**Background**

A consumer brand for radio-controlled models sells helicopters and their spares. It needs a mini high-voltage digital servo that sets the pitch of the tail rotor. A gyro corrects the tail continuously, so a slow or loose servo shows at once as a wagging tail. The brand will have the servo made under contract, 20,000 a year. The maker builds small geared drives. Its finest gear cutter is module 0.3, and it cannot grind bores under 3 mm.

**Goals**

- Stall torque of 0.44 N m at 8.4 V, which is 4.5 kg on a 10 mm horn; 0.15 N m in repeated strokes.
- 0.04 s per 60 degrees at 8.4 V.
- Commanded travel of 60 degrees each way. If the signal fails, the output must be stopped before 90 degrees.
- Free play at the output of no more than 0.5 degrees.
- No more than 32 g with its lead.
- A cost of 20 euros or less, packed, at the maker's door.

**Constraints**

- The body passes through a frame opening of 36.2 x 15.5 mm. There is 22 mm of room behind the mounting face and 15 mm in front of it, shaft included.
- It is held by four M2 screws in rubber mounts of 4.2 mm, on a pattern of 43 x 7.6 mm.
- It takes standard horns with 25 teeth on 5.9 mm, held by an M2.5 screw.
- It plugs into the gyro's three 0.64 mm square pins at 2.54 mm pitch, with plus in the middle. The lead is at least 180 mm long.
- The supply is 6.0 to 8.4 V. Command pulses are 3 to 5 V, at up to 330 Hz.
- It works from -20 to +60 C, with the vibration of a helicopter. It is flown in dry weather and needs no water rating.

# The design

**What the tail asks of the motor**

The speed target is 1500 degrees a second, or 250 rpm at the horn. The torque target puts 44 N on a 10 mm horn. The opening allows a body of 35.5 x 15 mm, and 15 mm of width leaves room for a motor about 12 mm across.

I weigh three kinds of motor. A brushless one needs a three-phase bridge and a way to sense its rotor, which the 20 euro aim does not favour. An iron-cored brushed motor is the cheapest, but its rotor is heavy, and a tail servo spends its life starting and reversing. I take a brushed coreless motor, 12 x 13 mm, whose cup winding is light. Even so, I estimate that getting up to speed costs 10 ms in a 60 degree stroke. That loss grows with the rotor's inertia, so the iron core is out.

The motor has 2.7 ohms, gives 2.4 mN m per ampere and runs at 33,000 rpm. I limit it to 2.6 A, which makes 6.2 mN m. With 75% assumed for the gears, the ratio must be 0.44 / (0.0062 x 0.75) = 95. I settle on 95.8:1. A limit of 2.3 A would spare the winding, but it would need about 108:1, and a 60 degree stroke from rest would then take 0.043 s.

**Folding 96:1 into the opening**

Three stages would not fit. The last mesh needs module 0.4 for its load, and between the cover's walls there is 13.1 mm. That leaves its wheel about 31 teeth, or 3.44:1 on a nine-tooth pinion, and the other two stages would need 5.27:1 each. That is a 48-tooth wheel, about 14.8 to 15 mm across at module 0.3, the finest the maker can cut. So there are four stages: 9:36, 11:34, 12:33 and 11:31.

Set out in a straight row, their centres add up to 3 x 6.75 + 8.4 = 28.65 mm. With the motor's radius and the last wheel's, that is 41 mm, against an opening of 36.2 mm. I therefore fold the train back and forth between two pins. The first and third compound gears share the middle pin at x = -2.4. The second turns above the motor at x = -9.15, and the output stands at x = 6.

The motor's pinion now sits where the second gear's pin should stand. A small tower on the gear deck bridges the pinion and carries the pin above it, and the second wheel is a cup that turns round the tower. The price is a thin spot: where the tower is cut away for the first wheel, 0.3 mm of metal is left beside the pin.

**Teeth, pins and free play**

The last mesh carries 0.443 N m / 6.2 mm = 71 N at stall. It gets module 0.4 and a 3.6 mm face; module 0.3 on the same face would raise the load per unit of tooth section by a third. Its pinion is hardened 42CrMo4. The wheels are 7075-T6 aluminium, hard anodised against wear, which keeps them light. I estimate 220 MPa at the root of the last two wheels at stall and 75 MPa at the working torque. With a yield of about 500 MPa they will bear stalls, but not an endless number.

Ball bearings on the compound gears would cost money and room. The first two pinions are phosphor bronze and run directly on hardened 1.5 mm pins. Steel on steel would not do for the third, so it gets a bronze bush. Its hardened bore is too small for the maker to grind to a press fit, so the bush is bonded in, in a jig that centres it on the teeth.

That bush matters most for free play: 0.01 mm there adds about 0.13 degrees at the horn. It is reamed to 1.505 mm, where the bronze pinions have 1.52. All three bores may be up to 0.005 mm smaller, but not larger, and are paired with their pins by gauge, so that the bush never has more than 0.005 mm of play. The middle pin is matched to the bush first, and then the first pinion to that pin. The pinion of each compound gear is hobbed along its whole length. Its teeth, turned down at one end, press into a matching broached bore, so the wheel is keyed and cannot slip.

**The output and its sensor**

The output gear and its splined shaft are one piece of 7075. A 6 x 10 mm ball bearing sits in the cover's boss. A 5 x 8 mm one is sunk into the underside of the gear, round a post on the deck, which costs almost no height. Their centres are 8.35 mm apart, so 44 N at the horn puts 44 x 12.1 / 8.35 = 64 N on the upper one. The last mesh pushes with 71 / cos 20° = 76 N, 2.4 mm above the lower centre, and can add 76 x 2.4 / 8.35 = 22 N.

A steel pin pressed into the shaft meets two ribs of the cover at 80 degrees each way.

For position I compare a magnetic encoder with a potentiometer. The encoder does not wear, but the potentiometer is cheaper and fits directly under the output. A bowed steel leaf presses it up against the deck. An acetal coupler joins it to the gear through a slit tab that is 0.08 mm wider than its slot, so no play enters the reading.

**Heat, housing and board**

At 2.6 A the winding makes 2.6² x 2.7 = 18 W. The middle layer of the housing is therefore 6061 aluminium, with the motor bonded into it over 10 mm of its length. The board drops the current to 0.8 A, or 1.7 W, after a second of stall. Milling all three layers would hold as well, but at 20,000 a year two moulds cost less than two more milled pieces. Both covers are PA6-GF30. The upper one carries the mounting ears, and its mould parts at their underside.

The board, 16.5 x 12.9 mm, lies beside the motor under the potentiometer. A foam pad insulates it and presses it onto posts of the bottom cover. It has a full bridge, so it can drive both ways and brake by shorting the motor. All wires are soldered on its open side. The three from the potentiometer have slack, so that the board can be swung out on the motor's short wires. The flat lead leaves through a soft grommet squeezed between case and bottom cover.

**Putting it together**

From below go the motor, the potentiometer with its leaf, the board and the grommet. From above go the pins, then the first gear, the second, the output and the third. The third comes last because its wheel overlaps the output wheel. The gear cover then closes over pins and shaft. Four 1.6 x 20 screws pass from the bottom cover through the case into the gear cover. Opening them gives access to gears and board alike, but a burnt motor means a new middle case.

**Against the brief**

- Stall torque: 0.445 N m calculated, only 1% above the target and resting on the assumed 75%. To be tested, as is whether the winding bears 18 W for a second. That second warms it by some 50 degrees, but after about 30 its resistance no longer lets 2.6 A through at 8.4 V. So 0.44 is missed before the second is out, and the motor needs a winding of fewer, thicker turns, with a higher current limit since each ampere then gives less torque. After that second, the lower current leaves about 0.14 N m.
- Working torque: 0.15 N m is not yet shown. Smooth 7075-T6 bears about 160 MPa for 500 million cycles, but hard anodising can halve that, close to the 75 MPa above. The life of the coated teeth is to be worked out, then tested.
- Speed: 33,000 rpm, a little less under the gears' drag, gives about 0.029 s per 60 degrees once running. From rest I estimate 0.029 + 0.010 = 0.039 s, only 1 ms under 0.04. Since the 10 ms is an estimate, that is not shown until it is timed.
- Travel: 60 degrees each way, stopped at 80, before 90. The angles are met, but not yet the stop's strength: how the plastic ribs and the teeth bear a blow at full speed is to be worked out from the rotor's energy, then tested.
- Free play: 0.545 - 0.13 / 2 = 0.48 degrees by my sum, which meets 0.5 with teeth of nominal size. The 0.545 is what a bush of 1.51 mm would leave, and I estimate 0.80 with unsorted pins and bores at their loosest. Closing the teeth further would make them bind on their run-out, so the price is closer reaming and the gauging of every set. Only 0.02 degrees are left for run-out and thin teeth, but the third pinion's permitted run-out of 0.02 mm can alone add 0.02 x tan 20° / 6.2 mm = 0.07 degrees. The run-out of the third wheel and the second pinion can add as much again. So 0.5 is missed at the worst position until all three are made to run truer; the play of gauged sets is still to be measured over the whole travel.
- Mass: about 30 g by my sum, with the whole lead and its tie. Only 2 g under the limit, so not shown until weighed.
- Opening: the body is 35.5 x 15 mm, against 36.2 x 15.5. Met by the body, but the grommet stands out 3.7 mm, so the servo must go in lead end first, tilted about 10 degrees. That clears a thin frame; a thicker one, where the soft grommet has to give, is to be tested.
- Room: 20 mm of the 22 behind the mounting face and 13.2 mm of the 15 in front. Met.
- Mounts (4.2 mm on 43 x 7.6), horn spline (25 teeth on 5.9), horn screw (M2.5) and plug (2.54 pitch, plus in the middle): to the given sizes. The lead is about 215 mm, against 180. Met.
- Supply and pulses: the parts are chosen for them; to be tested with the controller's program.
- Temperature and vibration: to be tested.
- Cost: not costed; parts, work and packing are still to be priced against the 20 euros. The brushed motor, the potentiometer, the plain pins and the single milled layer serve it.

Weak spots that stay open: the potentiometer's track wears and the aluminium wheels have a limited number of stalls in them, so the buyer must be asked what life is wanted. The edge of the middle pin's boss is highly loaded at stall; its stress, and that at the tower's thin spot, must be worked out before release. The shaft has no seal; none is asked for.

design.py (build123d, millimetres) builds the pieces and their assembly, and ends with product, the parts list, where each made piece names the folder of its shop programs. Its other words: bodies: what moves as one, the first standing still; joins: how the copies of a body hold; joints: a tree, each at 0 in the pose drawn; flexible: thin and springy; couples: gears, screws, belts and cables; cables: drawn only; order: each copy with the way it comes from, and how far; show: about six seconds of the product at work; stands: false if it is held, hung or bolted down; mounted: what a wall, door or bench holds; in_place: wound, tied or threaded where it sits; yearly: how many are made in a year; spec: the ratings, loads, sizes and flows of such a product; drives: what moves each axis; tools: tool points with their payload; tolerances: datums, sizes and fits that matter, by piece. Part 1 of 2:

FILE: design.py
"""Mini high-voltage coreless tail servo: 35.5 x 15 x 30, 0.44 N m, 0.04 s per 60 degrees."""

from collections import namedtuple
from math import acos, copysign, cos, pi, radians, sin, tan

from build123d import *


# ---------------------------------------------------------------- gear train, 95.8 : 1
# Backlash at the output is 0.48 degrees at the sizes drawn, from the teeth, the play of the gears on their pins and the bearings
PRESSURE_ANGLE, PINION_LASH, WHEEL_LASH = 20, 0.005, 0.035  # off each tooth; hard anodising gives the wheels 0.025 back
FAST_LASH = 0.06  # the motor's mesh runs freer, and adds next to nothing at the output
MID_LASH = 0.04  # the two meshes between the pins take up the run-out of two compound gears
PINION_RUN_OUT, WHEEL_RUN_OUT = 0.02, 0.025  # of teeth and seat about the bore, at most
HARD_SEAT_BAND = [-0.01, 0.015]  # on the third pinion's seat once hardened, so that its wheel is always tight
Teeth = namedtuple("Teeth", "module count shift backlash tip", defaults=(PINION_LASH, None))
MOTOR_PINION, FIRST_WHEEL = Teeth(0.3, 9, 0.4, tip=3.5), Teeth(0.3, 36, -0.4, FAST_LASH, tip=11.1)  # 0.3 is the finest hob
FIRST_PINION, SECOND_WHEEL = Teeth(0.3, 11, 0.4), Teeth(0.3, 34, -0.4, MID_LASH)
SECOND_PINION, THIRD_WHEEL = Teeth(0.3, 12, 0.5), Teeth(0.3, 33, -0.5, MID_LASH)
THIRD_PINION, OUTPUT_WHEEL = Teeth(0.4, 11, 0.5), Teeth(0.4, 31, -0.5, WHEEL_LASH, tip=12.6)
KEY_ROOT_PLAY, KEY_FLANK_PLAY, KEY_LEAD_IN = 0.04, 0.01, 0.3  # where a wheel sits on its pinion's teeth; its bore is left bare

OUT_X = 6  # output axis
MID_X = OUT_X - OUTPUT_WHEEL.module * (OUTPUT_WHEEL.count + THIRD_PINION.count) / 2  # middle pin
FAR_X = MID_X - FIRST_WHEEL.module * (FIRST_WHEEL.count + MOTOR_PINION.count) / 2  # far pin and motor

PIN_D, PINION_BORE = 1.5, 1.52  # gear pins h5; the bronze pinions have room for the press of their wheels
BUSH_BORE = 1.505  # the bush goes in after the third wheel is pressed on, so nothing closes it
BORE_BAND = [-0.005, 0]  # on these reamed bores; each is paired with its pin by gauge, so that the play is never above the one drawn
MID_PIN_Z, MID_PIN_L, FAR_PIN_Z, FAR_PIN_L, PIN_END_ROOM = 14.35, 14, 19.7, 8, 0.15
MID_SOCKET_D = 1.49  # the middle pin is pressed in, 0.02 tight once the case is anodised
END_PLAY = 0.1  # over the gears, and where a pinion stands out of its wheel
PRESS = 0.015  # interference of the small press fits; it closes a bronze pinion's bore by 0.005
EDGE = 0.15  # lead-in on the small pieces

MOTOR_PINION_Z, MOTOR_PINION_L = 16.4, 2
FIRST_Z, FIRST_FACE, FIRST_L, FIRST_SEAT_D = 17, 1, 2.9, 3.6  # underside, wheel's face, pinion's length and seat
SECOND_Z, SECOND_FACE, SECOND_L, SECOND_SEAT_D = 18.4, 1.2, 4.6, 4
CUP_D, CUP_BORE, CUP_H, CUP_WEB = 7.5, 6.1, 5, 1.5  # the second wheel's hub covers the tower
THIRD_Z = FIRST_Z + FIRST_L + END_PLAY
THIRD_FACE, THIRD_L, THIRD_SEAT_D, BUSH_D = 2.2, 6.2, 4.9, 2.5  # the steel pinion runs on a bronze bush
BUSH_PLAY = 0.03  # the hardened bore is too small to grind for a press fit: bonded in a jig that centres its bore on the teeth within 0.005
THIRD_WHEEL_Z = THIRD_Z + THIRD_L - END_PLAY - THIRD_FACE

# ---------------------------------------------------------------- output
LOWER_BEARING, LOWER_BEARING_Z = (5, 8, 2), 18.4  # open MR85: bore, outside, width
UPPER_BEARING, UPPER_BEARING_Z = (6, 10, 2.5), 26.5  # open MR106
BEARING_FIT, BEARING_EDGE, CAGE_DEPTH, RACE_PLAY = 0.01, 0.08, 0.15, 0.03
OUTPUT_WHEEL_Z, OUTPUT_FACE = 20, 3.6
SKIRT_D, RELIEF_D, RELIEF_H, HUB_D = 9.6, 6.8, 0.3, 6.4
NECK_D, NECK_TOP, HUB_Z = 6, 25.8, 26.2  # the neck clears the third wheel
HUB_TOP = UPPER_BEARING_Z - END_PLAY
SPLINE_D, SPLINE_TEETH, SPLINE_TOP, SPLINE_CHAMFER = 5.9, 25, 33.2, 0.35  # the 25T horn spline: a V serration with straight flanks
SPLINE_ROOT_D, SPLINE_CREST, SPLINE_FLOOR = 5.35, 0.06, 0.08  # lands on tooth and groove; anodised, a tooth is 0.1 wide at 5.9 and 0.48 at 5.5
JOURNAL_TOP, RUN_OUT_D, RUN_OUT_W = 29.1, 5.3, 0.6  # the serrations end in a groove inside the cover's boss
RUN_OUT_Z = JOURNAL_TOP + EDGE
SPLINE_Z = RUN_OUT_Z + RUN_OUT_W
HORN_THREAD, HORN_PITCH, HORN_SINK_D, HORN_THREAD_L, HORN_HOLE_L = 2.5, 0.45, 3.2, 5.5, 6.4  # M2.5 horn screw, depth
SLOT_W, SLOT_L, SLOT_TOP = 2.4, 4.8, 23  # takes the coupler's tab
FUNNEL_H, FUNNEL_ANGLE = 1.2, 30  # leads the tab in, and leaves its leaves free below their tips
STOP_PIN_Z, STOP_PIN_L, STOP_ANGLE = 24.6, 6, 80  # the pin reaches from the axis to the cover's ribs
TRAVEL = 60  # commanded, each way

# ---------------------------------------------------------------- middle case
BODY_L, BODY_W = 35.5, 15
CASE_Z0, CASE_Z1, CASE_R = 4, 15, 0.2
SCREW_X, SCREW_Y, SCREW_HEAD_D, SCREW_HEAD_H = 15.9, 5.7, 2.6, 0.95
SCREW_D, SCREW_PITCH, SCREW_L, SCREW_CLEAR, SCREW_PILOT, SCREW_PILOT_TOP = 1.6, 0.35, 20, 1.8, 1.3, 24.4
PILOT_TAPER, SCREW_THREAD_L, SCREW_TIP, RECESS_L, RECESS_W, RECESS_H = 0.09, 8, 0.25, 1.5, 0.4, 0.7
DECK_Z, LIP_PLAY = 15.7, 0.08  # the deck stands up into the cover and locates it
TOWER_D, TOWER_TOP, PINION_ROOM_D, PINION_ROOM_TOP = 5.6, 21.6, 4, 18.6  # bridges the motor pinion
FIRST_ROOM_D, MID_BOSS_D, SHOULDER_D, SHOULDER_FLAT, COUPLER_BORE = 11.4, 4.4, 5.6, 2.6, 3.5
MOTOR_D, MOTOR_L, MOTOR_TOP, MOTOR_BORE, MOTOR_LEAD_IN = 12, 13, 14, 12.05, 0.3
MOTOR_SHAFT_D, MOTOR_NOSE_D, MOTOR_NOSE_H = 1, 3.98, 1.2  # the nose centres the motor in the reamed room of its pinion
MOTOR_TAG, MOTOR_TAG_X, MOTOR_TAG_Y, MOTOR_TAG_Z = (2, 1, 0.6), 5.2, 3.2, -12.4  # on the side of the brush cap
CAN_WALL, CAN_FRONT, CAN_EDGE, BRUSH_CAP_H, SHAFT_PLAY = 1, 0.6, 0.3, 1.2, 0.02  # the wall carries the magnet's flux back
MAGNET_D, MAGNET_Z, MAGNET_TOP, TUBE_D = 8, -9.4, -2.4, 3  # heights from the motor's front face
AIR_GAP, WINDING_TOP, WINDING_DISC_Z, WINDING_DISC_T, COMMUTATOR_D = 0.2, -1, -10.5, 0.8, 2
POT_W, POT_H, POT_R, POT_PLAY, POT_TOP = 9, 4, 1, 0.05, 14.6  # it lies between two walls, its face against the deck
POT_Z = POT_TOP - POT_H
POT_PILOT_D, POT_PILOT_H, POT_SHAFT_D, POT_SHAFT_FLAT, POT_SHAFT_TOP = 3.45, 1.2, 1.6, 0.4, 18.5
POT_TAG_Y, POT_TAG_PITCH, POT_TAG_W, POT_TAG_H = 3.6, 1.5, 0.8, 1.2
WIPER_D, WIPER_Z, WIPER_H = 6.8, 1.1, 1.4
# A bowed leaf, screwed flat to a ledge at each end, presses the middle of the potentiometer's back with about 20 N
CLIP_L, CLIP_W, CLIP_T, CLIP_R, CLIP_BOW = 16.2, 4, 0.2, 1, 0.5
CLIP_FOOT_X, CLIP_SLOPE, CLIP_BEND_R, CLIP_SCREW_PITCH = 4, 11, 5, 12.2  # free, the bow stands 0.18 higher than it sits
LEDGE_Z = POT_Z - CLIP_BOW
POT_SCREW_L, POT_SCREW_HEAD_D, POT_SCREW_HEAD_H, POT_THREAD_L, POT_HOLE_L = 3, 3.2, 1.3, 3.4, 4
POT_SCREW_XS = [OUT_X + side * CLIP_SCREW_PITCH / 2 for side in (-1, 1)]
COUPLER_D, COUPLER_Z, COUPLER_H, TAB_W, TAB_H = 3.2, 16.2, 3.1, 2.48, 3.5  # it stops on the shaft's end
TAB_SLIT, FLAT_GRIP = 0.8, 0.04  # each leaf bends 0.04 over 2.6 and presses with 2.5 N, and the flat is tight: no lost motion
BOARD_Z, BOARD_T, BOARD_PLAY = 4.5, 0.8, 0.15
PAD_T, PAD_SQUEEZE = 1, 0.3  # the foam presses the board onto the bottom cover's posts
END_WALL_X = 16.75  # inner face of the wall that holds the grommet
Pocket = namedtuple("Pocket", "x0 x1 width corner top")
REBATE = Pocket(-2.3, 14.5, 13.2, 1.5, BOARD_Z + BOARD_T + PAD_T - PAD_SQUEEZE)  # the pad lies against its ledge
WIRE_POCKET = Pocket(REBATE.x0, REBATE.x1, 12.2, 2, LEDGE_Z)
POT_POCKET = WIRE_POCKET._replace(x0=OUT_X - POT_W / 2 - POT_PLAY, x1=OUT_X + POT_W / 2 + POT_PLAY, top=POT_TOP)
BAY = Pocket(11, END_WALL_X, 9, 2, LEDGE_Z)  # between the screws, for the grommet's inner flange
LOBE_X, LOBE_W = 12.4, 4  # the pocket runs on at both sides of the far ledge, for lightness
LOBE_Y = (POT_POCKET.width - LOBE_W) / 2

# ---------------------------------------------------------------- gear cover
DRAFT = 0.5
COVER_L, COVER_W, COVER_R, WALL, BLEND = 35.4, 14.9, 0.6, 1, 0.2
EAR_L, EAR_Z, EAR_T, EAR_ROOT, PRONG_R = 48.5, 20, 2, 0.3, 0.3  # the mould parts at the ears' underside
EAR_HOLE_X, EAR_HOLE_Y, EAR_HOLE_D, EAR_SLOT_W = 21.5, 3.8, 4.2, 2.9  # for M2 screws in rubber mounts
ROOF_Z, BOSS_D, BOSS_TOP, BOSS_R, SHAFT_HOLE_D = 29.4, 12, 30, 0.4, 6.3
SHOULDERS = [(COVER_L / 2, 25.8), (9.6, 28.7), (-9.4, 28.7), (-10.1, 27.9), (-COVER_L / 2, 25.7)]  # x, z along the side walls
RIDGE_W, RIDGE = 13.3, [(15.5, 25), (13.3, ROOF_Z), (-14.3, ROOF_Z), (-16.5, 25)]
LABEL_X, LABEL_L, LABEL_W, LABEL_T, LABEL_R, FRAME_W, FRAME_H = -7.4, 7.7, 11.4, 0.2, 0.5, 0.65, 0.3
ROOM_L, ROOM_W, ROOM_CORNER = 33.4, 13.1, 3.9  # the cut corners carry the screws
ROOM_ROOF = [(ROOM_L / 2, 25), (12.5, UPPER_BEARING_Z), (-11, UPPER_BEARING_Z), (-ROOM_L / 2, 24.8)]  # x, z
ATTIC_X0, ATTIC_W, ATTIC_R, ATTIC_Z = -13.4, 11.2, 0.6, 25.5  # cores out the ridge
PIN_BOSS_D, PIN_BOSS_Z, RIB_T, SEAT_RELIEF_D, SEAT_RELIEF_H = 3.4, 26.3, 0.8, 8.8, 0.2
STOP_RIB_T, STOP_RIB_L, STOP_RIB_R, STOP_RIB_Z = 2.2, 2, 5.25, 24
SEAT_PLAY, CRUSH_RIBS, CRUSH_W, CRUSH = 0.1, 8, 1, 0.09  # ribs in the seat grip the upper bearing, whatever the moulding strays

# ---------------------------------------------------------------- bottom cover, board, lead
BOTTOM_L, BOTTOM_W, BOTTOM_R, FLOOR_T, BOTTOM_DRAFT = 35.3, 14.8, 0.8, 0.8, 1.5
NOTCH_R, NOTCH_H, BOTTOM_BLEND = 1.4, 1.2, 0.25  # the screw heads lie in the corners
POST_XS, POST_L, POST_T, POST_PLAY = (0.5, 11.5), 2.1, 0.8, 0.1  # locate the cover and carry the board
BOARD_X = (REBATE.x0 + REBATE.x1) / 2
BOARD_L, BOARD_W = REBATE.x1 - REBATE.x0 - 2 * BOARD_PLAY, REBATE.width - 2 * BOARD_PLAY
LEAD_PAD_X, LEAD_PAD_PITCH, MOTOR_PAD_X, POT_PAD_Y = 12.8, 1.5, -0.7, 3.2  # all wires are soldered on the side toward the bottom cover
WAY_L, WAY_R, BOARD_WAY_Y, PAD_WAY_Y = 5, 0.6, 5.1, 4  # notches in the edges of board and pad for the potentiometer's wires
LEAD_Z, LEAD_D, MOTOR_WIRE_D, POT_WIRE_D = 3.4, 1.2, 0.8, 0.4  # inner wires
SLACK_Y, SLACK_Z, WIRE_BEND_R = -4.2, 6.7, 1.3  # the potentiometer's wires are 30 long and lie folded over the pad
GROMMET_FLANGE = (6, 3.6, 0.8)  # width, height, length
GROMMET_NECK, GROMMET_NOTCH = (5.2, 2.7), (5, 2.5)  # the case squeezes the neck onto the lead
GROMMET_COLLAR, GROMMET_NOSE = (6, 3.6, 1.3), (4.9, 2.5, 2.4)
FLANGE_R, COLLAR_R, NOSE_R, GROMMET_BLEND = 0.5, 0.6, 0.8, 0.3
PLUG_L, PLUG_W, PLUG_T, PLUG_PITCH, PLUG_KEY = 14, 7.9, 2.7, 2.54, 0.6  # three-way servo plug for 0.64 square pins at 2.54
CONTACT_W, CONTACT_L, CONTACT_X, CONTACT_PLAY, CRIMP_L = 1.6, 10.5, 2.7, 0.1, 2.5
SOCKET_W, SOCKET_L, MOUTH_W = 0.64, 6, 0.9
LATCH_X, LATCH_WINDOW, LANCE = 9.5, (2, 1.3), (1.8, 0.9, 0.7)
TIE_W, TIE_T, TIE_ROOM, TIE_R = 3.6, 0.2, (5, 3.8), 0.6
TIE_TWIST, TIE_TWIST_L, TIE_TAILS, TIE_TAIL_ANGLE = (0.45, 0.9), 6, (8, 7), 25

UP = (Align.CENTER, Align.CENTER, Align.MIN)
DOWN = (Align.CENTER, Align.CENTER, Align.MAX)
SCREW_SPOTS = [(sx * SCREW_X, sy * SCREW_Y) for sx in (1, -1) for sy in (1, -1)]


# ================================================================ teeth
def tip_d(t):
    return t.tip or t.module * (t.count + 2 + 2 * t.shift)


def root_d(t):
    return t.module * (t.count - 2.5 + 2 * t.shift)


def half_tooth(t, r):
    """Half the angle that an involute tooth takes up at radius r."""
    a = radians(PRESSURE_ANGLE)
    at_r = acos(min(1, t.module * t.count / 2 * cos(a) / r))
    thick = t.module * (pi / 2 + 2 * t.shift * tan(a)) - t.backlash
    return thick / (t.module * t.count) + tan(a) - a - tan(at_r) + at_r


def polar(r, a):
    return r * cos(a), r * sin(a)


def gear_outline(t):
    """The section of a spur gear, with a tooth on +X."""
    root, tip, step = root_d(t) / 2, tip_d(t) / 2, 2 * pi / t.count
    start = max(root, t.module * t.count / 2 * cos(radians(PRESSURE_ANGLE)))
    radii = [start + (tip - start) * f for f in (0, 0.15, 0.4, 0.7, 1)]
    foot = half_tooth(t, start)
    with BuildSketch() as section:
        with BuildLine():
            for k in range(t.count):
                a = k * step
                for side in (-1, 1):
                    Spline([polar(r, a + side * half_tooth(t, r)) for r in radii])
                    if start > root:
                        Line(polar(root, a + side * foot), polar(start, a + side * foot))
                ThreePointArc([polar(tip, a + side * half_tooth(t, tip)) for side in (-1, 0, 1)])
                ThreePointArc(polar(root, a + foot), polar(root, a + step / 2), polar(root, a + step - foot))
        make_face()
    return section.sketch


def keyed_bore(t, seat_d):
    """Corners of a wheel's broached bore, which takes the turned-down teeth of its pinion."""
    inner, outer = root_d(t) / 2 + KEY_ROOT_PLAY, (seat_d - PRESS) / 2
    flank = [inner, t.module * t.count / 2, outer]
    return [polar(r, 2 * pi * k / t.count + side * (half_tooth(t, r) + KEY_FLANK_PLAY / r))
            for k in range(t.count) for side in (-1, 1) for r in flank[::-side]]


def pinion(t, length, bore, seat_d=None, seat_l=0):
    """Toothed from end to end; from z = 0 to seat_l the teeth are turned down to take the wheel."""
    outline, r = gear_outline(t), tip_d(t) / 2
    with BuildPart() as part:
        extrude(outline, length)
        if seat_d:
            with BuildSketch(Plane.XZ):
                Polygon((seat_d / 2 - END_PLAY, 0), (seat_d / 2, END_PLAY), (seat_d / 2, seat_l), (r + 1, seat_l), (r + 1, 0), align=None)
            revolve(axis=Axis.Z, mode=Mode.SUBTRACT)
        Hole(bore / 2)
        chamfer(part.edges().filter_by(GeomType.CIRCLE).group_by(Edge.radius)[0], END_PLAY)
    return part.part


def key_lead_in(mate, z):
    """The countersink that leads a pinion's teeth into the keyed bore whose mouth is at z."""
    r = root_d(mate) / 2 + KEY_LEAD_IN
    with BuildPart() as part:
        with Locations((0, 0, z)):
            Cone(0, r, r, align=DOWN)
    return part.part


def wheel(t, face, mate, seat_d):
    """The pinion is pressed in from the side at z = face."""
    outline, lead_in = gear_outline(t), key_lead_in(mate, face)
    with BuildPart() as part:
        extrude(outline, face)
        with BuildSketch():
            Polygon(*keyed_bore(mate, seat_d), align=None)
        extrude(amount=face, mode=Mode.SUBTRACT)
        add(lead_in, mode=Mode.SUBTRACT)
    return part.part


# ================================================================ gears
def make_motor_pinion():
    return pinion(MOTOR_PINION, MOTOR_PINION_L, MOTOR_SHAFT_D - PRESS)


def make_first_pinion():
    return pinion(FIRST_PINION, FIRST_L, PINION_BORE, FIRST_SEAT_D, END_PLAY + FIRST_FACE)


def make_second_pinion():
    return pinion(SECOND_PINION, SECOND_L, PINION_BORE, SECOND_SEAT_D, SECOND_Z + CUP_H - TOWER_TOP)


def make_third_pinion():
    return pinion(THIRD_PINION, THIRD_L, BUSH_D, THIRD_SEAT_D, END_PLAY + THIRD_FACE)


def make_pinion_bush():
    with BuildPart() as part:
        Cylinder((BUSH_D - BUSH_PLAY) / 2, THIRD_L, align=UP)
        Hole(BUSH_BORE / 2)
        chamfer(part.edges().filter_by(GeomType.CIRCLE), END_PLAY)
    return part.part


def make_first_wheel():
    return wheel(FIRST_WHEEL, FIRST_FACE, FIRST_PINION, FIRST_SEAT_D)


def make_second_wheel():
    outline, lead_in = gear_outline(SECOND_WHEEL), key_lead_in(SECOND_PINION, CUP_H)
    with BuildPart() as part:
        extrude(outline, SECOND_FACE)
        Cylinder(CUP_D / 2, CUP_H, align=UP)
        chamfer(part.edges().group_by(Axis.Z)[-1], EDGE)
        Cylinder(CUP_BORE / 2, CUP_H - CUP_WEB, align=UP, mode=Mode.SUBTRACT)
        with BuildSketch():
            Polygon(*keyed_bore(SECOND_PINION, SECOND_SEAT_D), align=None)
        extrude(amount=CUP_H, mode=Mode.SUBTRACT)
        add(lead_in, mode=Mode.SUBTRACT)
    return part.part


def make_third_wheel():
    return wheel(THIRD_WHEEL, THIRD_FACE, THIRD_PINION, THIRD_SEAT_D)


def output_profile():
    """The output gear's turned outline as radius and height, from the spline's tip down."""
    spline, journal, hub = SPLINE_D / 2, (UPPER_BEARING[0] - BEARING_FIT) / 2, HUB_D / 2
    return [(spline - SPLINE_CHAMFER, SPLINE_TOP), (spline, SPLINE_TOP - SPLINE_CHAMFER), (spline, RUN_OUT_Z), (journal, JOURNAL_TOP),
            (journal, HUB_TOP), (hub, HUB_TOP), (hub, HUB_Z), (NECK_D / 2, NECK_TOP), (NECK_D / 2, OUTPUT_WHEEL_Z + OUTPUT_FACE)]


def spline_corners():
    """Corners of the 25T serration, with a tooth on +X."""
    step = 2 * pi / SPLINE_TEETH
    flank = [(SPLINE_D / 2, SPLINE_CREST / SPLINE_D), (SPLINE_ROOT_D / 2, step / 2 - SPLINE_FLOOR / SPLINE_ROOT_D)]
    return [polar(r, k * step + side * half) for k in range(SPLINE_TEETH) for side in (-1, 1) for r, half in flank[::side]]


def recess_profile():
    """The seat of the lower bearing, relieved over its inner ring."""
    seat, top = (LOWER_BEARING[1] - BEARING_FIT) / 2, LOWER_BEARING_Z + LOWER_BEARING[2]
    return [(seat + EDGE, LOWER_BEARING_Z), (seat, LOWER_BEARING_Z + EDGE), (seat, top), (RELIEF_D / 2, top), (RELIEF_D / 2, top + RELIEF_H)]


def make_output_gear():
    """Heights are those in the servo. The stop pin points along +X at the middle of the travel."""
    teeth, mouth = gear_outline(OUTPUT_WHEEL), recess_profile()[-1][1]
    with BuildPart() as part:
        with BuildSketch(Plane.XZ):
            Polygon((0, SPLINE_TOP), *output_profile(), (SKIRT_D / 2, OUTPUT_WHEEL_Z), (SKIRT_D / 2, LOWER_BEARING_Z), (0, LOWER_BEARING_Z), align=None)
        revolve(axis=Axis.Z)
        with BuildSketch(Plane.XY.offset(OUTPUT_WHEEL_Z)):
            add(teeth)
        extrude(amount=OUTPUT_FACE)
        with BuildSketch(Plane.XY.offset(RUN_OUT_Z)):
            Circle(HUB_D / 2)
            Circle(RUN_OUT_D / 2, mode=Mode.SUBTRACT)
        extrude(amount=RUN_OUT_W, mode=Mode.SUBTRACT)
        with BuildSketch(Plane.XY.offset(SPLINE_Z)):
            Circle(HUB_D / 2)
            Polygon(*spline_corners(), align=None, mode=Mode.SUBTRACT)
        extrude(amount=SPLINE_TOP - SPLINE_Z, mode=Mode.SUBTRACT)
        with Locations((0, 0, SPLINE_TOP)):
            CounterSinkHole(HORN_THREAD / 2, HORN_SINK_D / 2, HORN_THREAD_L, 90)
            Hole((HORN_THREAD - HORN_PITCH) / 2, HORN_HOLE_L)
        with BuildSketch(Plane.XZ):
            Polygon((0, LOWER_BEARING_Z), *recess_profile(), (0, mouth), align=None)
        revolve(axis=Axis.Z, mode=Mode.SUBTRACT)
        with BuildSketch(Plane.XY.offset(SLOT_TOP)):
            SlotOverall(SLOT_L, SLOT_W)
        extrude(amount=LOWER_BEARING_Z - SLOT_TOP, mode=Mode.SUBTRACT)
        with BuildSketch(Plane.XY.offset(mouth + FUNNEL_H)):
            SlotOverall(SLOT_L, SLOT_W)
        extrude(amount=-FUNNEL_H, taper=-FUNNEL_ANGLE, mode=Mode.SUBTRACT)
        with BuildSketch(Plane.YZ):
            with Locations((0, STOP_PIN_Z)):
                Circle((PIN_D - PRESS) / 2)
        extrude(amount=HUB_D, mode=Mode.SUBTRACT)
    return part.part


def coupler_hole():
    """Takes the potentiometer's flatted shaft as far as its floor; the mouth is coned, flat and all."""
    with BuildPart() as part:
        with BuildSketch():
            Circle(POT_SHAFT_D / 2)
            with Locations((0, POT_SHAFT_FLAT - FLAT_GRIP + POT_SHAFT_D / 2)):
                Rectangle(POT_SHAFT_D, POT_SHAFT_D, mode=Mode.SUBTRACT)
        extrude(amount=POT_SHAFT_TOP - COUPLER_Z)
        Cone(POT_SHAFT_D / 2 + 2 * EDGE, 0, POT_SHAFT_D / 2 + 2 * EDGE, align=UP)
    return part.part


def make_drive_coupler():
    """The tab's +Y flank runs on down the hub, as a flat that keeps the gate's vestige off the case's bore."""
    hole = coupler_hole()
    with BuildPart() as part:
        with BuildSketch():
            Circle(COUPLER_D / 2)
        extrude(amount=COUPLER_H + TAB_H, taper=DRAFT)
        with Locations([(0, side * (TAB_W + COUPLER_D) / 2, z) for side, z in ((1, 0), (-1, COUPLER_H))]):
            Box(COUPLER_D, COUPLER_D, COUPLER_H + TAB_H, align=UP, mode=Mode.SUBTRACT)
        chamfer(part.edges().group_by(Axis.Z)[-1], EDGE)
        with Locations((0, 0, COUPLER_H)):
            Box(COUPLER_D, TAB_SLIT, TAB_H, align=UP, mode=Mode.SUBTRACT)
        add(hole, mode=Mode.SUBTRACT)
    return part.part


# ================================================================ case
def room_corners(play=0.0):
    """The eight corners of the gear room."""
    x, y = ROOM_L / 2 - play, ROOM_W / 2 - play
    half = [(x, ROOM_CORNER - y), (x, y - ROOM_CORNER), (x - ROOM_CORNER, y), (ROOM_CORNER - x, y)]
    return half + [(-a, -b) for a, b in half]


def make_middle_case():
    boss_top = LOWER_BEARING_Z + LOWER_BEARING[2]
    with BuildPart() as part:
        with BuildSketch(Plane.XY.offset(CASE_Z0)):
            RectangleRounded(BODY_L, BODY_W, CASE_R)
        extrude(amount=CASE_Z1 - CASE_Z0)
        with BuildSketch(Plane.XY.offset(CASE_Z1)):  # gear deck
            Polygon(*room_corners(LIP_PLAY), align=None)
        extrude(amount=DECK_Z - CASE_Z1)
        with BuildSketch(Plane.XY.offset(DECK_Z)):  # tower, cut away where the first wheel passes
            with Locations((FAR_X, 0)):
                Circle(TOWER_D / 2)
            with Locations((MID_X, 0)):
                Circle(FIRST_ROOM_D / 2, mode=Mode.SUBTRACT)
        extrude(amount=TOWER_TOP - DECK_Z)
        with Locations((MID_X, 0, DECK_Z)):
            Cylinder(MID_BOSS_D / 2, FIRST_Z - DECK_Z, align=UP)
        with BuildSketch(Plane.XY.offset(DECK_Z)):  # the lower bearing's shoulder, flat where the first wheel passes
            with Locations((OUT_X, 0)):
                Circle(SHOULDER_D / 2)
            split(bisect_by=Plane.YZ.offset(OUT_X - SHOULDER_FLAT))
        extrude(amount=LOWER_BEARING_Z - DECK_Z)
        with Locations((OUT_X, 0, DECK_Z)):  # carries the lower bearing
            Cylinder((LOWER_BEARING[0] - BEARING_FIT) / 2, boss_top - DECK_Z, align=UP)
        chamfer(part.edges().filter_by(GeomType.CIRCLE).filter_by_position(Axis.Z, boss_top - 0.01, boss_top + 0.01), EDGE)
        with Locations((FAR_X, 0, CASE_Z0)):
            Cylinder(MOTOR_BORE / 2, MOTOR_TOP - CASE_Z0, align=UP, mode=Mode.SUBTRACT)
            Cylinder(PINION_ROOM_D / 2, PINION_ROOM_TOP - CASE_Z0, align=UP, mode=Mode.SUBTRACT)
            Cone(MOTOR_BORE / 2 + MOTOR_LEAD_IN, MOTOR_BORE / 2, MOTOR_LEAD_IN, align=UP, mode=Mode.SUBTRACT)
        for x0, x1, width, corner, top in (REBATE, WIRE_POCKET, POT_POCKET, BAY):
            with BuildSketch(Plane.XY.offset(CASE_Z0)):
                with Locations(((x0 + x1) / 2, 0)):
                    RectangleRounded(x1 - x0, width, corner)
            extrude(amount=top - CASE_Z0, mode=Mode.SUBTRACT)
        with BuildSketch(Plane.XY.offset(LEDGE_Z)):
            with Locations([((OUT_X + LOBE_X) / 2, side * LOBE_Y) for side in (1, -1)]):
                SlotCenterToCenter(LOBE_X - OUT_X, LOBE_W)
        extrude(amount=POT_TOP - LEDGE_Z, mode=Mode.SUBTRACT)
        with Locations((BODY_L / 2, 0, LEAD_Z)):
            Box(4, *GROMMET_NOTCH, mode=Mode.SUBTRACT)
        with Locations((OUT_X, 0)):
            Hole(COUPLER_BORE / 2)
        with Locations(SCREW_SPOTS):
            Hole(SCREW_CLEAR / 2)
        with Locations([(x, 0, LEDGE_Z) for x in POT_SCREW_XS]):  # M1.6
            Cylinder(SCREW_D / 2, POT_THREAD_L, align=UP, mode=Mode.SUBTRACT)
            Cylinder((SCREW_D - SCREW_PITCH) / 2, POT_HOLE_L, align=UP, mode=Mode.SUBTRACT)
        for x, d, top, floor in ((MID_X, MID_SOCKET_D, FIRST_Z, MID_PIN_Z), (FAR_X, PIN_D, TOWER_TOP, FAR_PIN_Z)):
            with Locations((x, 0, top)):
                Hole(d / 2, top - floor)
    return part.part


def make_pot_clip():
    """z = 0 is the face of the feet that lies on the ledges; the bow is drawn free, into the potentiometer by its preload."""
    rise = CLIP_FOOT_X * tan(radians(CLIP_SLOPE))
    with BuildPart() as part:
        with BuildSketch(Plane.XZ):
            with BuildLine():
                FilletPolyline((-CLIP_L / 2, -CLIP_T / 2), (-CLIP_FOOT_X, -CLIP_T / 2), (0, rise - CLIP_T / 2), (CLIP_FOOT_X, -CLIP_T / 2), (CLIP_L / 2, -CLIP_T / 2),
                               radius=CLIP_BEND_R + CLIP_T / 2)
            trace(line_width=CLIP_T)
        extrude(amount=CLIP_W / 2, both=True)
        fillet(part.edges().filter_by(Axis.Z).filter_by(lambda e: abs(e.center().X) > CLIP_L / 2 - CLIP_T), CLIP_R)
        with GridLocations(CLIP_SCREW_PITCH, 0, 2, 1):
            Hole(SCREW_CLEAR / 2)
    return part.part


def cover_outside():
    """The gear cover before it is hollowed."""
    with BuildPart() as ridge:
        with BuildSketch(Plane.XY.offset(RIDGE[0][1])):
            Rectangle(COVER_L, RIDGE_W)
        extrude(amount=ROOF_Z - RIDGE[0][1], taper=2 * DRAFT)
        with BuildSketch(Plane.XZ):
            Polygon(*RIDGE, align=None)
        extrude(amount=COVER_W, both=True, mode=Mode.INTERSECT)
        fillet(ridge.edges().filter_by(lambda e: e.bounding_box().max.Z > ROOF_Z - 0.01), BLEND)
    with BuildPart() as part:
        with BuildSketch(Plane.XY.offset(EAR_Z)) as plan:
            RectangleRounded(COVER_L, COVER_W, COVER_R)
        extrude(amount=ROOF_Z - EAR_Z, taper=DRAFT)
        with BuildSketch(Plane.XZ):
            Polygon((COVER_L / 2, EAR_Z), *SHOULDERS, (-COVER_L / 2, EAR_Z), align=None)
        extrude(amount=COVER_W, both=True, mode=Mode.INTERSECT)
        fillet(part.edges().filter_by(lambda e: e.bounding_box().min.Z > EAR_Z + 1), BLEND)
        add(ridge.part)
        extrude(plan.sketch, CASE_Z1 - EAR_Z, taper=DRAFT)
        with BuildSketch(Plane.XY.offset(EAR_Z)):
            RectangleRounded(EAR_L, COVER_W, COVER_R)
        extrude(amount=EAR_T, taper=DRAFT)
        with BuildSketch(Plane.XY.offset(EAR_Z)):
            with GridLocations(2 * EAR_HOLE_X, 2 * EAR_HOLE_Y, 2, 2):
                Circle(EAR_HOLE_D / 2)
            with GridLocations(EAR_L, 2 * EAR_HOLE_Y, 2, 2):
                Rectangle(EAR_L - 2 * EAR_HOLE_X, EAR_SLOT_W)
        extrude(amount=EAR_T, mode=Mode.SUBTRACT)
        fillet(part.edges().filter_by(lambda e: e.bounding_box().size.Z > EAR_T / 2 and abs(e.center().X) > EAR_L / 2 - EDGE
                                      and abs(e.center().Y) < EAR_HOLE_Y + EAR_HOLE_D / 2), PRONG_R)
        with BuildSketch(Plane.XZ):  # a blend along the root of each ear
            for side in (1, -1):
                x, z = COVER_L / 2 - EAR_ROOT, EAR_Z + EAR_T
                Polygon(*[(side * x, z), (side * (x + 2 * EAR_ROOT), z), (side * x, z + 2 * EAR_ROOT)][::side], align=None)
        extrude(amount=COVER_W / 2 - COVER_R, both=True)
        with Locations((OUT_X, 0, ROOF_Z)):
            Cylinder(BOSS_D / 2, BOSS_TOP - ROOF_Z, align=UP)
        fillet(part.edges().group_by(Axis.Z)[-1], BOSS_R)
        with BuildSketch(Plane.XY.offset(ROOF_Z)):
            with Locations((LABEL_X, 0)):
                RectangleRounded(LABEL_L + 2 * FRAME_W, LABEL_W + 2 * FRAME_W, LABEL_R + BLEND)
                RectangleRounded(LABEL_L + BLEND, LABEL_W + BLEND, LABEL_R, mode=Mode.SUBTRACT)
        extrude(amount=FRAME_H)
    return part.part


def cover_room():
    """All that the core forms inside the gear cover."""
    attic_top, seat_r = ROOF_Z - WALL, (UPPER_BEARING[1] + SEAT_PLAY) / 2
    rib_r = (UPPER_BEARING[1] - CRUSH) / 2
    with BuildPart() as part:
        with BuildSketch(Plane.XY.offset(CASE_Z1)):
            Polygon(*room_corners(), align=None)
        extrude(amount=ROOF_Z - CASE_Z1, taper=DRAFT)
        with BuildSketch(Plane.XZ):
            Polygon((ROOM_L / 2, CASE_Z1), *ROOM_ROOF, (-ROOM_L / 2, CASE_Z1), align=None)
        extrude(amount=COVER_W, both=True, mode=Mode.INTERSECT)
        with BuildSketch(Plane.XY.offset(attic_top)) as attic:
            with Locations(((ATTIC_X0 + OUT_X) / 2, 0)):
                Rectangle(OUT_X - ATTIC_X0, ATTIC_W)
            with Locations((OUT_X, 0)):
                Circle(BOSS_D / 2, mode=Mode.SUBTRACT)
            fillet(attic.vertices(), ATTIC_R)
        extrude(amount=ATTIC_Z - attic_top)
        with BuildSketch(Plane.XY.offset(UPPER_BEARING_Z)):  # ties the pin bosses to the bearing seat and, along the tooth loads, to both sides
            with Locations(((ATTIC_X0 + OUT_X) / 2, 0)):
                Rectangle(OUT_X - ATTIC_X0, RIB_T)
            with Locations((MID_X, 0), (FAR_X, 0)):
                Rectangle(RIB_T, ATTIC_W)
        extrude(amount=attic_top - UPPER_BEARING_Z, mode=Mode.SUBTRACT)
        with Locations((MID_X, 0, PIN_BOSS_Z), (FAR_X, 0, PIN_BOSS_Z)):
            Cylinder(PIN_BOSS_D / 2, attic_top - PIN_BOSS_Z, align=UP, mode=Mode.SUBTRACT)
        for x, top in ((MID_X, MID_PIN_Z + MID_PIN_L), (FAR_X, FAR_PIN_Z + FAR_PIN_L)):
            with Locations((x, 0, PIN_BOSS_Z)):
                Cylinder(PIN_D / 2, top + PIN_END_ROOM - PIN_BOSS_Z, align=UP)
                Cone(PIN_D / 2 + EDGE, PIN_D / 2, EDGE, align=UP)
        with BuildSketch(Plane.XY.offset(STOP_RIB_Z)):
            for side in (1, -1):
                with Locations(Pos(OUT_X, 0) * Rot(Z=side * STOP_ANGLE) * Pos(STOP_RIB_R + STOP_RIB_L / 2, side * (PIN_D + STOP_RIB_T) / 2)):
                    Rectangle(STOP_RIB_L, STOP_RIB_T)
        extrude(amount=UPPER_BEARING_Z - STOP_RIB_Z, mode=Mode.SUBTRACT)
        with BuildSketch(Plane.XY.offset(UPPER_BEARING_Z)):
            with Locations((OUT_X, 0)):
                Circle(seat_r)
                with PolarLocations(rib_r + CRUSH_W / 2, CRUSH_RIBS):
                    Rectangle(CRUSH_W, CRUSH_W, mode=Mode.SUBTRACT)
        extrude(amount=UPPER_BEARING[2])
        with Locations((OUT_X, 0, UPPER_BEARING_Z)):
            Cone(seat_r + EDGE, rib_r - EDGE, 4 * EDGE, align=UP)
            Cylinder(SEAT_RELIEF_D / 2, UPPER_BEARING[2] + SEAT_RELIEF_H, align=UP)
            Cylinder(SHAFT_HOLE_D / 2, BOSS_TOP - UPPER_BEARING_Z, align=UP)
        with Locations([(x, y, CASE_Z1) for x, y in SCREW_SPOTS]):
            Cone(SCREW_PILOT / 2 + PILOT_TAPER / 2, SCREW_PILOT / 2 - PILOT_TAPER / 2, SCREW_PILOT_TOP - CASE_Z1, align=UP)
    return part.part


def make_gear_cover():
    outside, room = cover_outside(), cover_room()
    with BuildPart() as part:
        add(outside)
        add(room, mode=Mode.SUBTRACT)
    return part.part


def corner_blocks(r):
    """A block in each corner, which reaches r past the screw."""
    with BuildSketch() as blocks:
        with GridLocations(2 * (SCREW_X + 3), 2 * (SCREW_Y + 3), 2, 2):
            RectangleRounded(2 * (3 + r), 2 * (3 + r), r)
    return blocks.sketch


def bottom_outside():
    """The bottom cover before it is hollowed."""
    notches = corner_blocks(NOTCH_R)
    with BuildPart() as part:
        with BuildSketch(Plane.XY.offset(CASE_Z0)):
            RectangleRounded(BOTTOM_L, BOTTOM_W, BOTTOM_R)
        extrude(amount=-CASE_Z0, taper=BOTTOM_DRAFT)
        extrude(notches, NOTCH_H, mode=Mode.SUBTRACT)
        fillet(part.edges().group_by(Axis.Z)[0], BOTTOM_BLEND)
    return part.part


def bottom_room():
    """All that the core forms in the bottom cover, below its rim."""
    corners = corner_blocks(NOTCH_R + FLOOR_T)
    with BuildPart() as part:
        with BuildSketch(Plane.XY.offset(CASE_Z0)):
            Rectangle(2 * END_WALL_X, BOTTOM_W - 2 * WALL)
            add(corners, mode=Mode.SUBTRACT)
        extrude(amount=FLOOR_T - CASE_Z0, taper=DRAFT)
        with Locations((BODY_L / 2, 0, LEAD_Z)):
            Box(4, *GROMMET_NOTCH)
        with Locations([(x, y, NOTCH_H) for x, y in SCREW_SPOTS]):
            Cylinder(SCREW_CLEAR / 2, CASE_Z0 - NOTCH_H, align=UP)
    return part.part


def make_bottom_cover():
    outside, room = bottom_outside(), bottom_room()
    post_y = REBATE.width / 2 - POST_PLAY - POST_T / 2
    with BuildPart() as part:
        add(outside)
        add(room, mode=Mode.SUBTRACT)
        with BuildSketch(Plane.XY.offset(FLOOR_T)):
            with Locations([(x, side * post_y) for x in POST_XS for side in (1, -1)]):
                Rectangle(POST_L, POST_T)
        extrude(amount=BOARD_Z - FLOOR_T, taper=DRAFT)
        chamfer(part.edges().group_by(Axis.Z)[-1], EDGE)
    return part.part


def make_label():
    with BuildPart() as part:
        with BuildSketch():
            RectangleRounded(LABEL_L, LABEL_W, LABEL_R)
        extrude(amount=LABEL_T)
    return part.part


def lead_way(length):
    """The slot through the grommet, which fits the flat lead without play."""
    with BuildPart() as part:
        with BuildSketch(Plane.YZ):
            SlotOverall(3 * LEAD_D, LEAD_D)
        extrude(amount=length)
    return part.part


def make_grommet():
    """The lead runs along X; x = 0 is the outer face of the case."""
    wall, slot = BODY_L / 2 - END_WALL_X, lead_way(10)
    with BuildPart() as part:
        with BuildSketch(Plane.YZ.offset(-wall)):
            RectangleRounded(*GROMMET_FLANGE[:2], FLANGE_R)
        extrude(amount=-GROMMET_FLANGE[2])
        with BuildSketch(Plane.YZ):
            Rectangle(*GROMMET_NECK)
        extrude(amount=-wall)
        with BuildSketch(Plane.YZ):
            RectangleRounded(*GROMMET_COLLAR[:2], COLLAR_R)
        extrude(amount=GROMMET_COLLAR[2])
        fillet(part.faces().filter_by(Axis.X).group_by(Axis.X)[-1][0].outer_wire().edges(), FLANGE_R)
        fillet(part.faces().filter_by(Axis.X).group_by(Axis.X)[-2][0].outer_wire().edges(), GROMMET_BLEND)
        with BuildSketch(Plane.YZ.offset(GROMMET_COLLAR[2])):
            RectangleRounded(*GROMMET_NOSE[:2], NOSE_R)
        extrude(amount=GROMMET_NOSE[2])
        fillet(part.edges().group_by(Axis.X)[-1], GROMMET_BLEND)
        with Locations((-5, 0)):
            add(slot, mode=Mode.SUBTRACT)
    return part.part


# ================================================================ board
def notched_plate(thickness, way_y):
    """The board's outline; the notch for the potentiometer's wires reaches in from the edge to way_y."""
    with BuildPart() as part:
        with BuildSketch() as plate:
            RectangleRounded(BOARD_L, BOARD_W, REBATE.corner)
            with Locations((OUT_X - BOARD_X, way_y + copysign(BOARD_W / 2, way_y))):
                RectangleRounded(WAY_L, BOARD_W, WAY_R, mode=Mode.SUBTRACT)
            fillet(plate.vertices().filter_by(lambda v: abs(v.X) < WAY_L and abs(v.Y) > BOARD_W / 2 - EDGE), WAY_R)
        extrude(amount=thickness)
    return part.part


def make_control_board():
    """It lies parts down in the servo, turned over about X."""
    return notched_plate(BOARD_T, -BOARD_WAY_Y)


def make_insulating_pad():
    return notched_plate(PAD_T, PAD_WAY_Y)


# ================================================================ bought parts
def make_motor_can():
    """Steel can, bearing tube with its ring magnet, and brush cap; z = 0 is the front face."""
    r, nose, bore, cap = MOTOR_D / 2, MOTOR_NOSE_D / 2, MOTOR_SHAFT_D / 2 + SHAFT_PLAY, BRUSH_CAP_H - MOTOR_L
    with BuildPart() as part:
        with BuildSketch(Plane.XZ):
            Polygon((bore, MOTOR_NOSE_H), (nose - EDGE, MOTOR_NOSE_H), (nose, MOTOR_NOSE_H - EDGE), (nose, 0), (r - CAN_EDGE, 0), (r, -CAN_EDGE), (r, -MOTOR_L),
                    (0, -MOTOR_L), (0, cap), (r - CAN_WALL, cap), (r - CAN_WALL, -CAN_FRONT), (TUBE_D / 2, -CAN_FRONT), (TUBE_D / 2, MAGNET_TOP),
                    (MAGNET_D / 2, MAGNET_TOP), (MAGNET_D / 2, MAGNET_Z), (bore, MAGNET_Z), align=None)
        revolve(axis=Axis.Z)
        with Locations([(MOTOR_TAG_X, side * MOTOR_TAG_Y, MOTOR_TAG_Z) for side in (1, -1)]):
            Box(*MOTOR_TAG)
    return part.part


def make_motor_rotor():
    """Shaft, commutator and the cup winding that turns between magnet and can."""
    shaft, tip, foot = MOTOR_SHAFT_D / 2, MOTOR_PINION_Z + MOTOR_PINION_L - MOTOR_TOP, BRUSH_CAP_H + END_PLAY - MOTOR_L
    inner, outer, disc = MAGNET_D / 2 + AIR_GAP, MOTOR_D / 2 - CAN_WALL - AIR_GAP, WINDING_DISC_Z + WINDING_DISC_T
    with BuildPart() as part:
        with BuildSketch(Plane.XZ):
            Polygon((0, tip), (shaft - END_PLAY, tip), (shaft, tip - END_PLAY), (shaft, disc), (inner, disc), (inner, WINDING_TOP), (outer, WINDING_TOP),
                    (outer, WINDING_DISC_Z), (COMMUTATOR_D / 2, WINDING_DISC_Z), (COMMUTATOR_D / 2, foot), (0, foot), align=None)
        revolve(axis=Axis.Z)
    return part.part


def make_pot_body():
    with BuildPart() as part:
        with BuildSketch():
            RectangleRounded(POT_W, POT_W, POT_R)
        extrude(amount=POT_H)
        Cylinder(POT_PILOT_D / 2, POT_H + POT_PILOT_H, align=UP)
        chamfer(part.edges().group_by(Axis.Z)[-1], EDGE)
        with Locations((0, 0, WIPER_Z - END_PLAY)):
            Cylinder(POT_SHAFT_D / 2 + SHAFT_PLAY, POT_H + POT_PILOT_H, align=UP, mode=Mode.SUBTRACT)
            Cylinder(WIPER_D / 2 + AIR_GAP, WIPER_H + 2 * END_PLAY, align=UP, mode=Mode.SUBTRACT)
        with Locations([(k * POT_TAG_PITCH, POT_TAG_Y) for k in (-1, 0, 1)]):
            Box(POT_TAG_W, POT_TAG_W, POT_TAG_H, align=DOWN)
    return part.part


def make_pot_shaft():
    """The flatted shaft with the disc that carries the wiper."""
    with BuildPart() as part:
        with Locations((0, 0, WIPER_Z)):
            Cylinder(WIPER_D / 2, WIPER_H, align=UP)
            Cylinder(POT_SHAFT_D / 2, POT_SHAFT_TOP - POT_Z - WIPER_Z, align=UP)
        with Locations((0, POT_SHAFT_FLAT + POT_SHAFT_D / 2, POT_H + POT_PILOT_H)):
            Box(POT_SHAFT_D, POT_SHAFT_D, POT_SHAFT_TOP, align=UP, mode=Mode.SUBTRACT)
        chamfer(part.edges().group_by(Axis.Z)[-1], EDGE)
    return part.part


def bearing_ring(size, outer):
    """A ring of an open miniature ball bearing."""
    bore, outside, width = size
    race = bore / 2 + (outside - bore) / 8
    with BuildPart() as part:
        with BuildSketch():
            Circle(outside / 2 if outer else race)
            Circle(race + RACE_PLAY if outer else bore / 2, mode=Mode.SUBTRACT)
        extrude(amount=width)
        chamfer(part.edges().filter_by(GeomType.CIRCLE).group_by(Edge.radius)[-1 if outer else 0], BEARING_EDGE)
        if outer:  # balls and cage are one with the outer ring
            with Locations((0, 0, 0), (0, 0, width)):
                Cylinder(outside / 2 - (outside - bore) / 8, 2 * CAGE_DEPTH, mode=Mode.SUBTRACT)
    return part.part


def make_upper_inner_ring():
    return bearing_ring(UPPER_BEARING, False)


def make_upper_outer_ring():
    return bearing_ring(UPPER_BEARING, True)


def make_lower_inner_ring():
    return bearing_ring(LOWER_BEARING, False)


def make_lower_outer_ring():
    return bearing_ring(LOWER_BEARING, True)


def pin(length):
    with BuildPart() as part:
        Cylinder(PIN_D / 2, length, align=UP)
        chamfer(part.edges().filter_by(GeomType.CIRCLE), EDGE)
    return part.part


def make_middle_pin():
    return pin(MID_PIN_L)


def make_far_pin():
    return pin(FAR_PIN_L)


def make_stop_pin():
    return pin(STOP_PIN_L)


def screw(length, head_d, head_h):
    """A pan head with a cross recess; z = 0 is the face under the head."""
    with BuildPart() as part:
        Cylinder(head_d / 2, head_h, align=UP)
        fillet(part.edges().group_by(Axis.Z)[-1], 0.6 * head_h)
        Cylinder(SCREW_D / 2, length, align=DOWN)
        chamfer(part.edges().group_by(Axis.Z)[0], SCREW_TIP)
        with BuildSketch(Plane.XY.offset(head_h)):
            Rectangle(RECESS_L, RECESS_W)
            Rectangle(RECESS_W, RECESS_L)
        extrude(amount=-RECESS_H, taper=8, mode=Mode.SUBTRACT)
    return part.part

def make_case_screw():
    return screw(SCREW_L, SCREW_HEAD_D, SCREW_HEAD_H)


def make_pot_screw():
    return screw(POT_SCREW_L, POT_SCREW_HEAD_D, POT_SCREW_HEAD_H)


def make_plug_housing():
    """The wires enter at x = 0; two bevelled edges key it."""
    with BuildPart() as part:
        Box(PLUG_L, PLUG_W, PLUG_T, align=(Align.MIN, Align.CENTER, Align.CENTER))
        chamfer(part.edges().filter_by(Axis.X).group_by(Axis.Z)[-1], PLUG_KEY)
        with Locations([(0, k * PLUG_PITCH) for k in (-1, 0, 1)]):
            Box(2 * (CONTACT_X + CONTACT_L), CONTACT_W + CONTACT_PLAY, CONTACT_W + CONTACT_PLAY, mode=Mode.SUBTRACT)
            Box(2 * PLUG_L, MOUTH_W, MOUTH_W, mode=Mode.SUBTRACT)
            with Locations((LATCH_X, 0, PLUG_T / 2)):  # latch windows
                Box(*LATCH_WINDOW, PLUG_T, mode=Mode.SUBTRACT)
    return part.part


def make_plug_contact():
    with BuildPart() as part:
        Box(CONTACT_L, CONTACT_W, CONTACT_W, align=(Align.MIN, Align.CENTER, Align.CENTER))
        with Locations((LATCH_X - CONTACT_X, 0, CONTACT_W / 2)):  # lance
            Box(*LANCE)
        with Locations((CONTACT_L, 0)):
            Box(2 * SOCKET_L, SOCKET_W, SOCKET_W, mode=Mode.SUBTRACT)
        Cylinder(LEAD_D / 2, 2 * CRIMP_L, rotation=(0, 90, 0), mode=Mode.SUBTRACT)
    return part.part


def make_twist_tie():
    """A band round the folded lead, which runs along X; the twist and its two ends lie toward +Y."""
    a, b = TIE_ROOM
    knot = a / 2 + TIE_TWIST_L
    with BuildPart() as part:
        with BuildSketch(Plane.YZ):
            RectangleRounded(a + 2 * TIE_T, b + 2 * TIE_T, TIE_R + TIE_T)
        extrude(amount=TIE_W / 2, both=True)
        with BuildSketch(Plane.YZ):  # its wire
            RectangleRounded(a + 4 * TIE_T, b + 4 * TIE_T, TIE_R + 2 * TIE_T)
        extrude(amount=TIE_T, both=True)
        with BuildSketch(Plane.YZ):
            RectangleRounded(a, b, TIE_R)
        extrude(amount=TIE_W, both=True, mode=Mode.SUBTRACT)
        with BuildSketch(Plane.ZX.offset(a / 2 + TIE_T / 2)) as twist:
            Ellipse(*TIE_TWIST)
        add(Solid.extrude_linear_with_rotation(twist.face().moved(Plane.ZX.offset(a / 2 + TIE_T / 2).location), (0, a / 2, 0), (0, TIE_TWIST_L, 0), 360))
        with Locations(Pos(0, knot) * Rot(Z=TIE_TAIL_ANGLE) * Pos((TIE_TAILS[0] - TIE_TAILS[1]) / 2, 0)):  # both ends as one flat strip
            Box(sum(TIE_TAILS), 2 * TIE_T, TIE_W)
    return part.part


# ================================================================ the lead
# It is folded into a doubled loop and tied. The bundle's frame lies at the tie: X along the bundle, Z across the flat lead.
TIE_AT, BUNDLE_WAY, BUNDLE_ACROSS = (30.5, 17.5, 20), Vector(0.8, -0.6, -0.28), Vector(0.3, 0.7, -0.65)
BUNDLE = Plane(TIE_AT, x_dir=BUNDLE_ACROSS.cross(BUNDLE_WAY).cross(BUNDLE_ACROSS), z_dir=BUNDLE_ACROSS)
LOOP_CENTRE, LOOP_R, LOOP_OUT, LOOP_BACK = (-21.6, 2), 5.3, (-11, 5.5), (-10, -2.7)
GROMMET_END = Vector(BODY_L / 2 + GROMMET_COLLAR[2] + GROMMET_NOSE[2], 0, LEAD_Z)
# Rows of the middle core: a point, and the way from the brown core to the orange one
RISE = [((10.4, 20.6, -2.2), (-0.5, -0.4, 0.8)), ((13.1, 16.4, -0.9), (-0.6, 0, 0.8)), ((12, 10.9, 0.2), (-0.5, 0.2, 0.8)), ((7.4, 5, 1), (0.2, -0.3, 0.9))]
FOLD = [((8.2, -1.3, 2), (0, 0.6, 0.8)), ((14.7, -1.6, 6.5), (0, 0.9, 0.4)), ((20.7, -1.3, 7.2), (0, 1, 0.3)), ((23.3, 0.3, 3.6), (-0.1, 0.9, 0.3)),
        ((20.4, 2, -0.3), (0, 0.9, 0.3)), ((14.5, 1, -0.7), (0, 1, 0.3)), ((7.6, -0.2, -0.2), (0, 0.5, 0.9))]
TAIL = [((4.5, 1.1, -1), (0.3, 0, 1))]
PLUG_AT, PLUG_WAY, PLUG_ACROSS = (9.7, 2.7, -3.3), Vector(0.9, 0.45, 0.05), Vector(-0.2, 0.25, 0.95)
PLUG = Plane(BUNDLE.location * Plane(PLUG_AT, x_dir=PLUG_WAY, z_dir=PLUG_WAY.cross(PLUG_ACROSS)).location)


def loop(inset):
    """Rows of one turn of the loop, from the tie back to the tie; the second turn lies one core inside the first."""
    x, y = LOOP_CENTRE
    bend = [(x + (LOOP_R - inset) * cos(radians(a)), y + (LOOP_R - inset) * sin(radians(a))) for a in (90, 135, 180, 225, 270)]
    flat = [(0, 1.5 * LEAD_D - inset), (LOOP_OUT[0], LOOP_OUT[1] - inset), *bend, (LOOP_BACK[0], LOOP_BACK[1] + inset), (0, -1.5 * LEAD_D + inset)]
    return [((*point, 0), (0, 0, 1)) for point in flat]


def fixed(point, way):
    return ["case", [round(v, 2) for v in point], [round(v, 2) for v in way]]


def lead_core(k):
    """Core k (-1 brown, 0 red, 1 orange) from its pad on the board to its contact in the plug."""
    rows = RISE + loop(0) + FOLD + loop(LEAD_D)[::-1] + TAIL
    points = [GROMMET_END, *(BUNDLE.from_local_coords(point) for point, _ in rows), PLUG.origin]
    along = (1, 0, 0)
    way = [fixed((LEAD_PAD_X, k * LEAD_PAD_PITCH, BOARD_Z - LEAD_D / 2), along), fixed((END_WALL_X - GROMMET_FLANGE[2], k * LEAD_D, LEAD_Z), along),
           fixed(GROMMET_END + Vector(0, k * LEAD_D), along)]
    for before, here, after, (_, across) in zip(points, points[1:], points[2:], rows):
        heading = (after - before).normalized() + (here - before).normalized() + (after - here).normalized()
        across = heading.cross(BUNDLE.from_local_coords(across) - BUNDLE.origin).cross(heading).normalized()
        way.append(fixed(here + across * k * LEAD_D, heading.normalized()))
    return way + [fixed(PLUG.from_local_coords((x, k * PLUG_PITCH, 0)), PLUG.x_dir) for x in (0, CONTACT_X + 2)]


def motor_wire(side):
    y = side * MOTOR_TAG_Y
    return [fixed((FAR_X + MOTOR_TAG_X + MOTOR_TAG[0] / 2, y, MOTOR_TOP + MOTOR_TAG_Z), (1, 0, 0)), fixed((MOTOR_PAD_X, y, BOARD_Z - MOTOR_WIRE_D / 2), (0, 0, 1))]


def pot_wire(k):
    """From its tag across the case and back, down through the notches, and round to its pad."""
    x, r, top, way = OUT_X + k * POT_TAG_PITCH, WIRE_BEND_R, SLACK_Z + 2 * WIRE_BEND_R, (BOARD_WAY_Y + WIRE_POCKET.width / 2) / 2
    turn, hook = BOARD_Z - POT_WIRE_D / 2, (way - POT_PAD_Y) / 2
    rows = [(POT_TAG_Y, top, -1, 0), (SLACK_Y, top, -1, 0), (SLACK_Y - r, top - r, 0, -1), (SLACK_Y, SLACK_Z, 1, 0), (way - r, SLACK_Z, 1, 0),
            (way, SLACK_Z - r, 0, -1), (way, turn, 0, -1), (way - hook, turn - hook, -1, 0), (POT_PAD_Y, turn, 0, 1)]
    return [fixed((x, y, z), (0, dy, dz)) for y, z, dy, dz in rows]


def run_out(d, z, zone):
    """The tolerance that keeps a gear's diameter d, at height z, true to its bore."""
    return {"at": [d / 2, 0, z], "position": zone}


def gauged_bore(d, length):
    """The band of a bore that is paired with its pin by gauge."""
    return {"at": [0, d / 2, length / 2], "size": BORE_BAND}


def pinion_bands(teeth, length, seat_d, size, *more):
    return {"features": [{**run_out(seat_d, 2 * EDGE, PINION_RUN_OUT), "size": size}, run_out(tip_d(teeth), length - EDGE, PINION_RUN_OUT), *more]}


def meshing(turn, mate, teeth, toward):
    """The angle at which a gear meshes with a mate that stands at turn; toward is the bearing from the mate to the gear."""
    return toward + 180 - 180 / teeth.count - (turn - toward) * mate.count / teeth.count


THIRD_TURN = meshing(0, OUTPUT_WHEEL, THIRD_PINION, 180)
SECOND_TURN = meshing(THIRD_TURN, THIRD_WHEEL, SECOND_PINION, 180)
FIRST_TURN = meshing(SECOND_TURN, SECOND_WHEEL, FIRST_PINION, 0)
MOTOR_TURN = meshing(FIRST_TURN, FIRST_WHEEL, MOTOR_PINION, 180)

if __name__ == "__main__":
    case_screw, pot_screw, contact = make_case_screw(), make_pot_screw(), make_plug_contact()
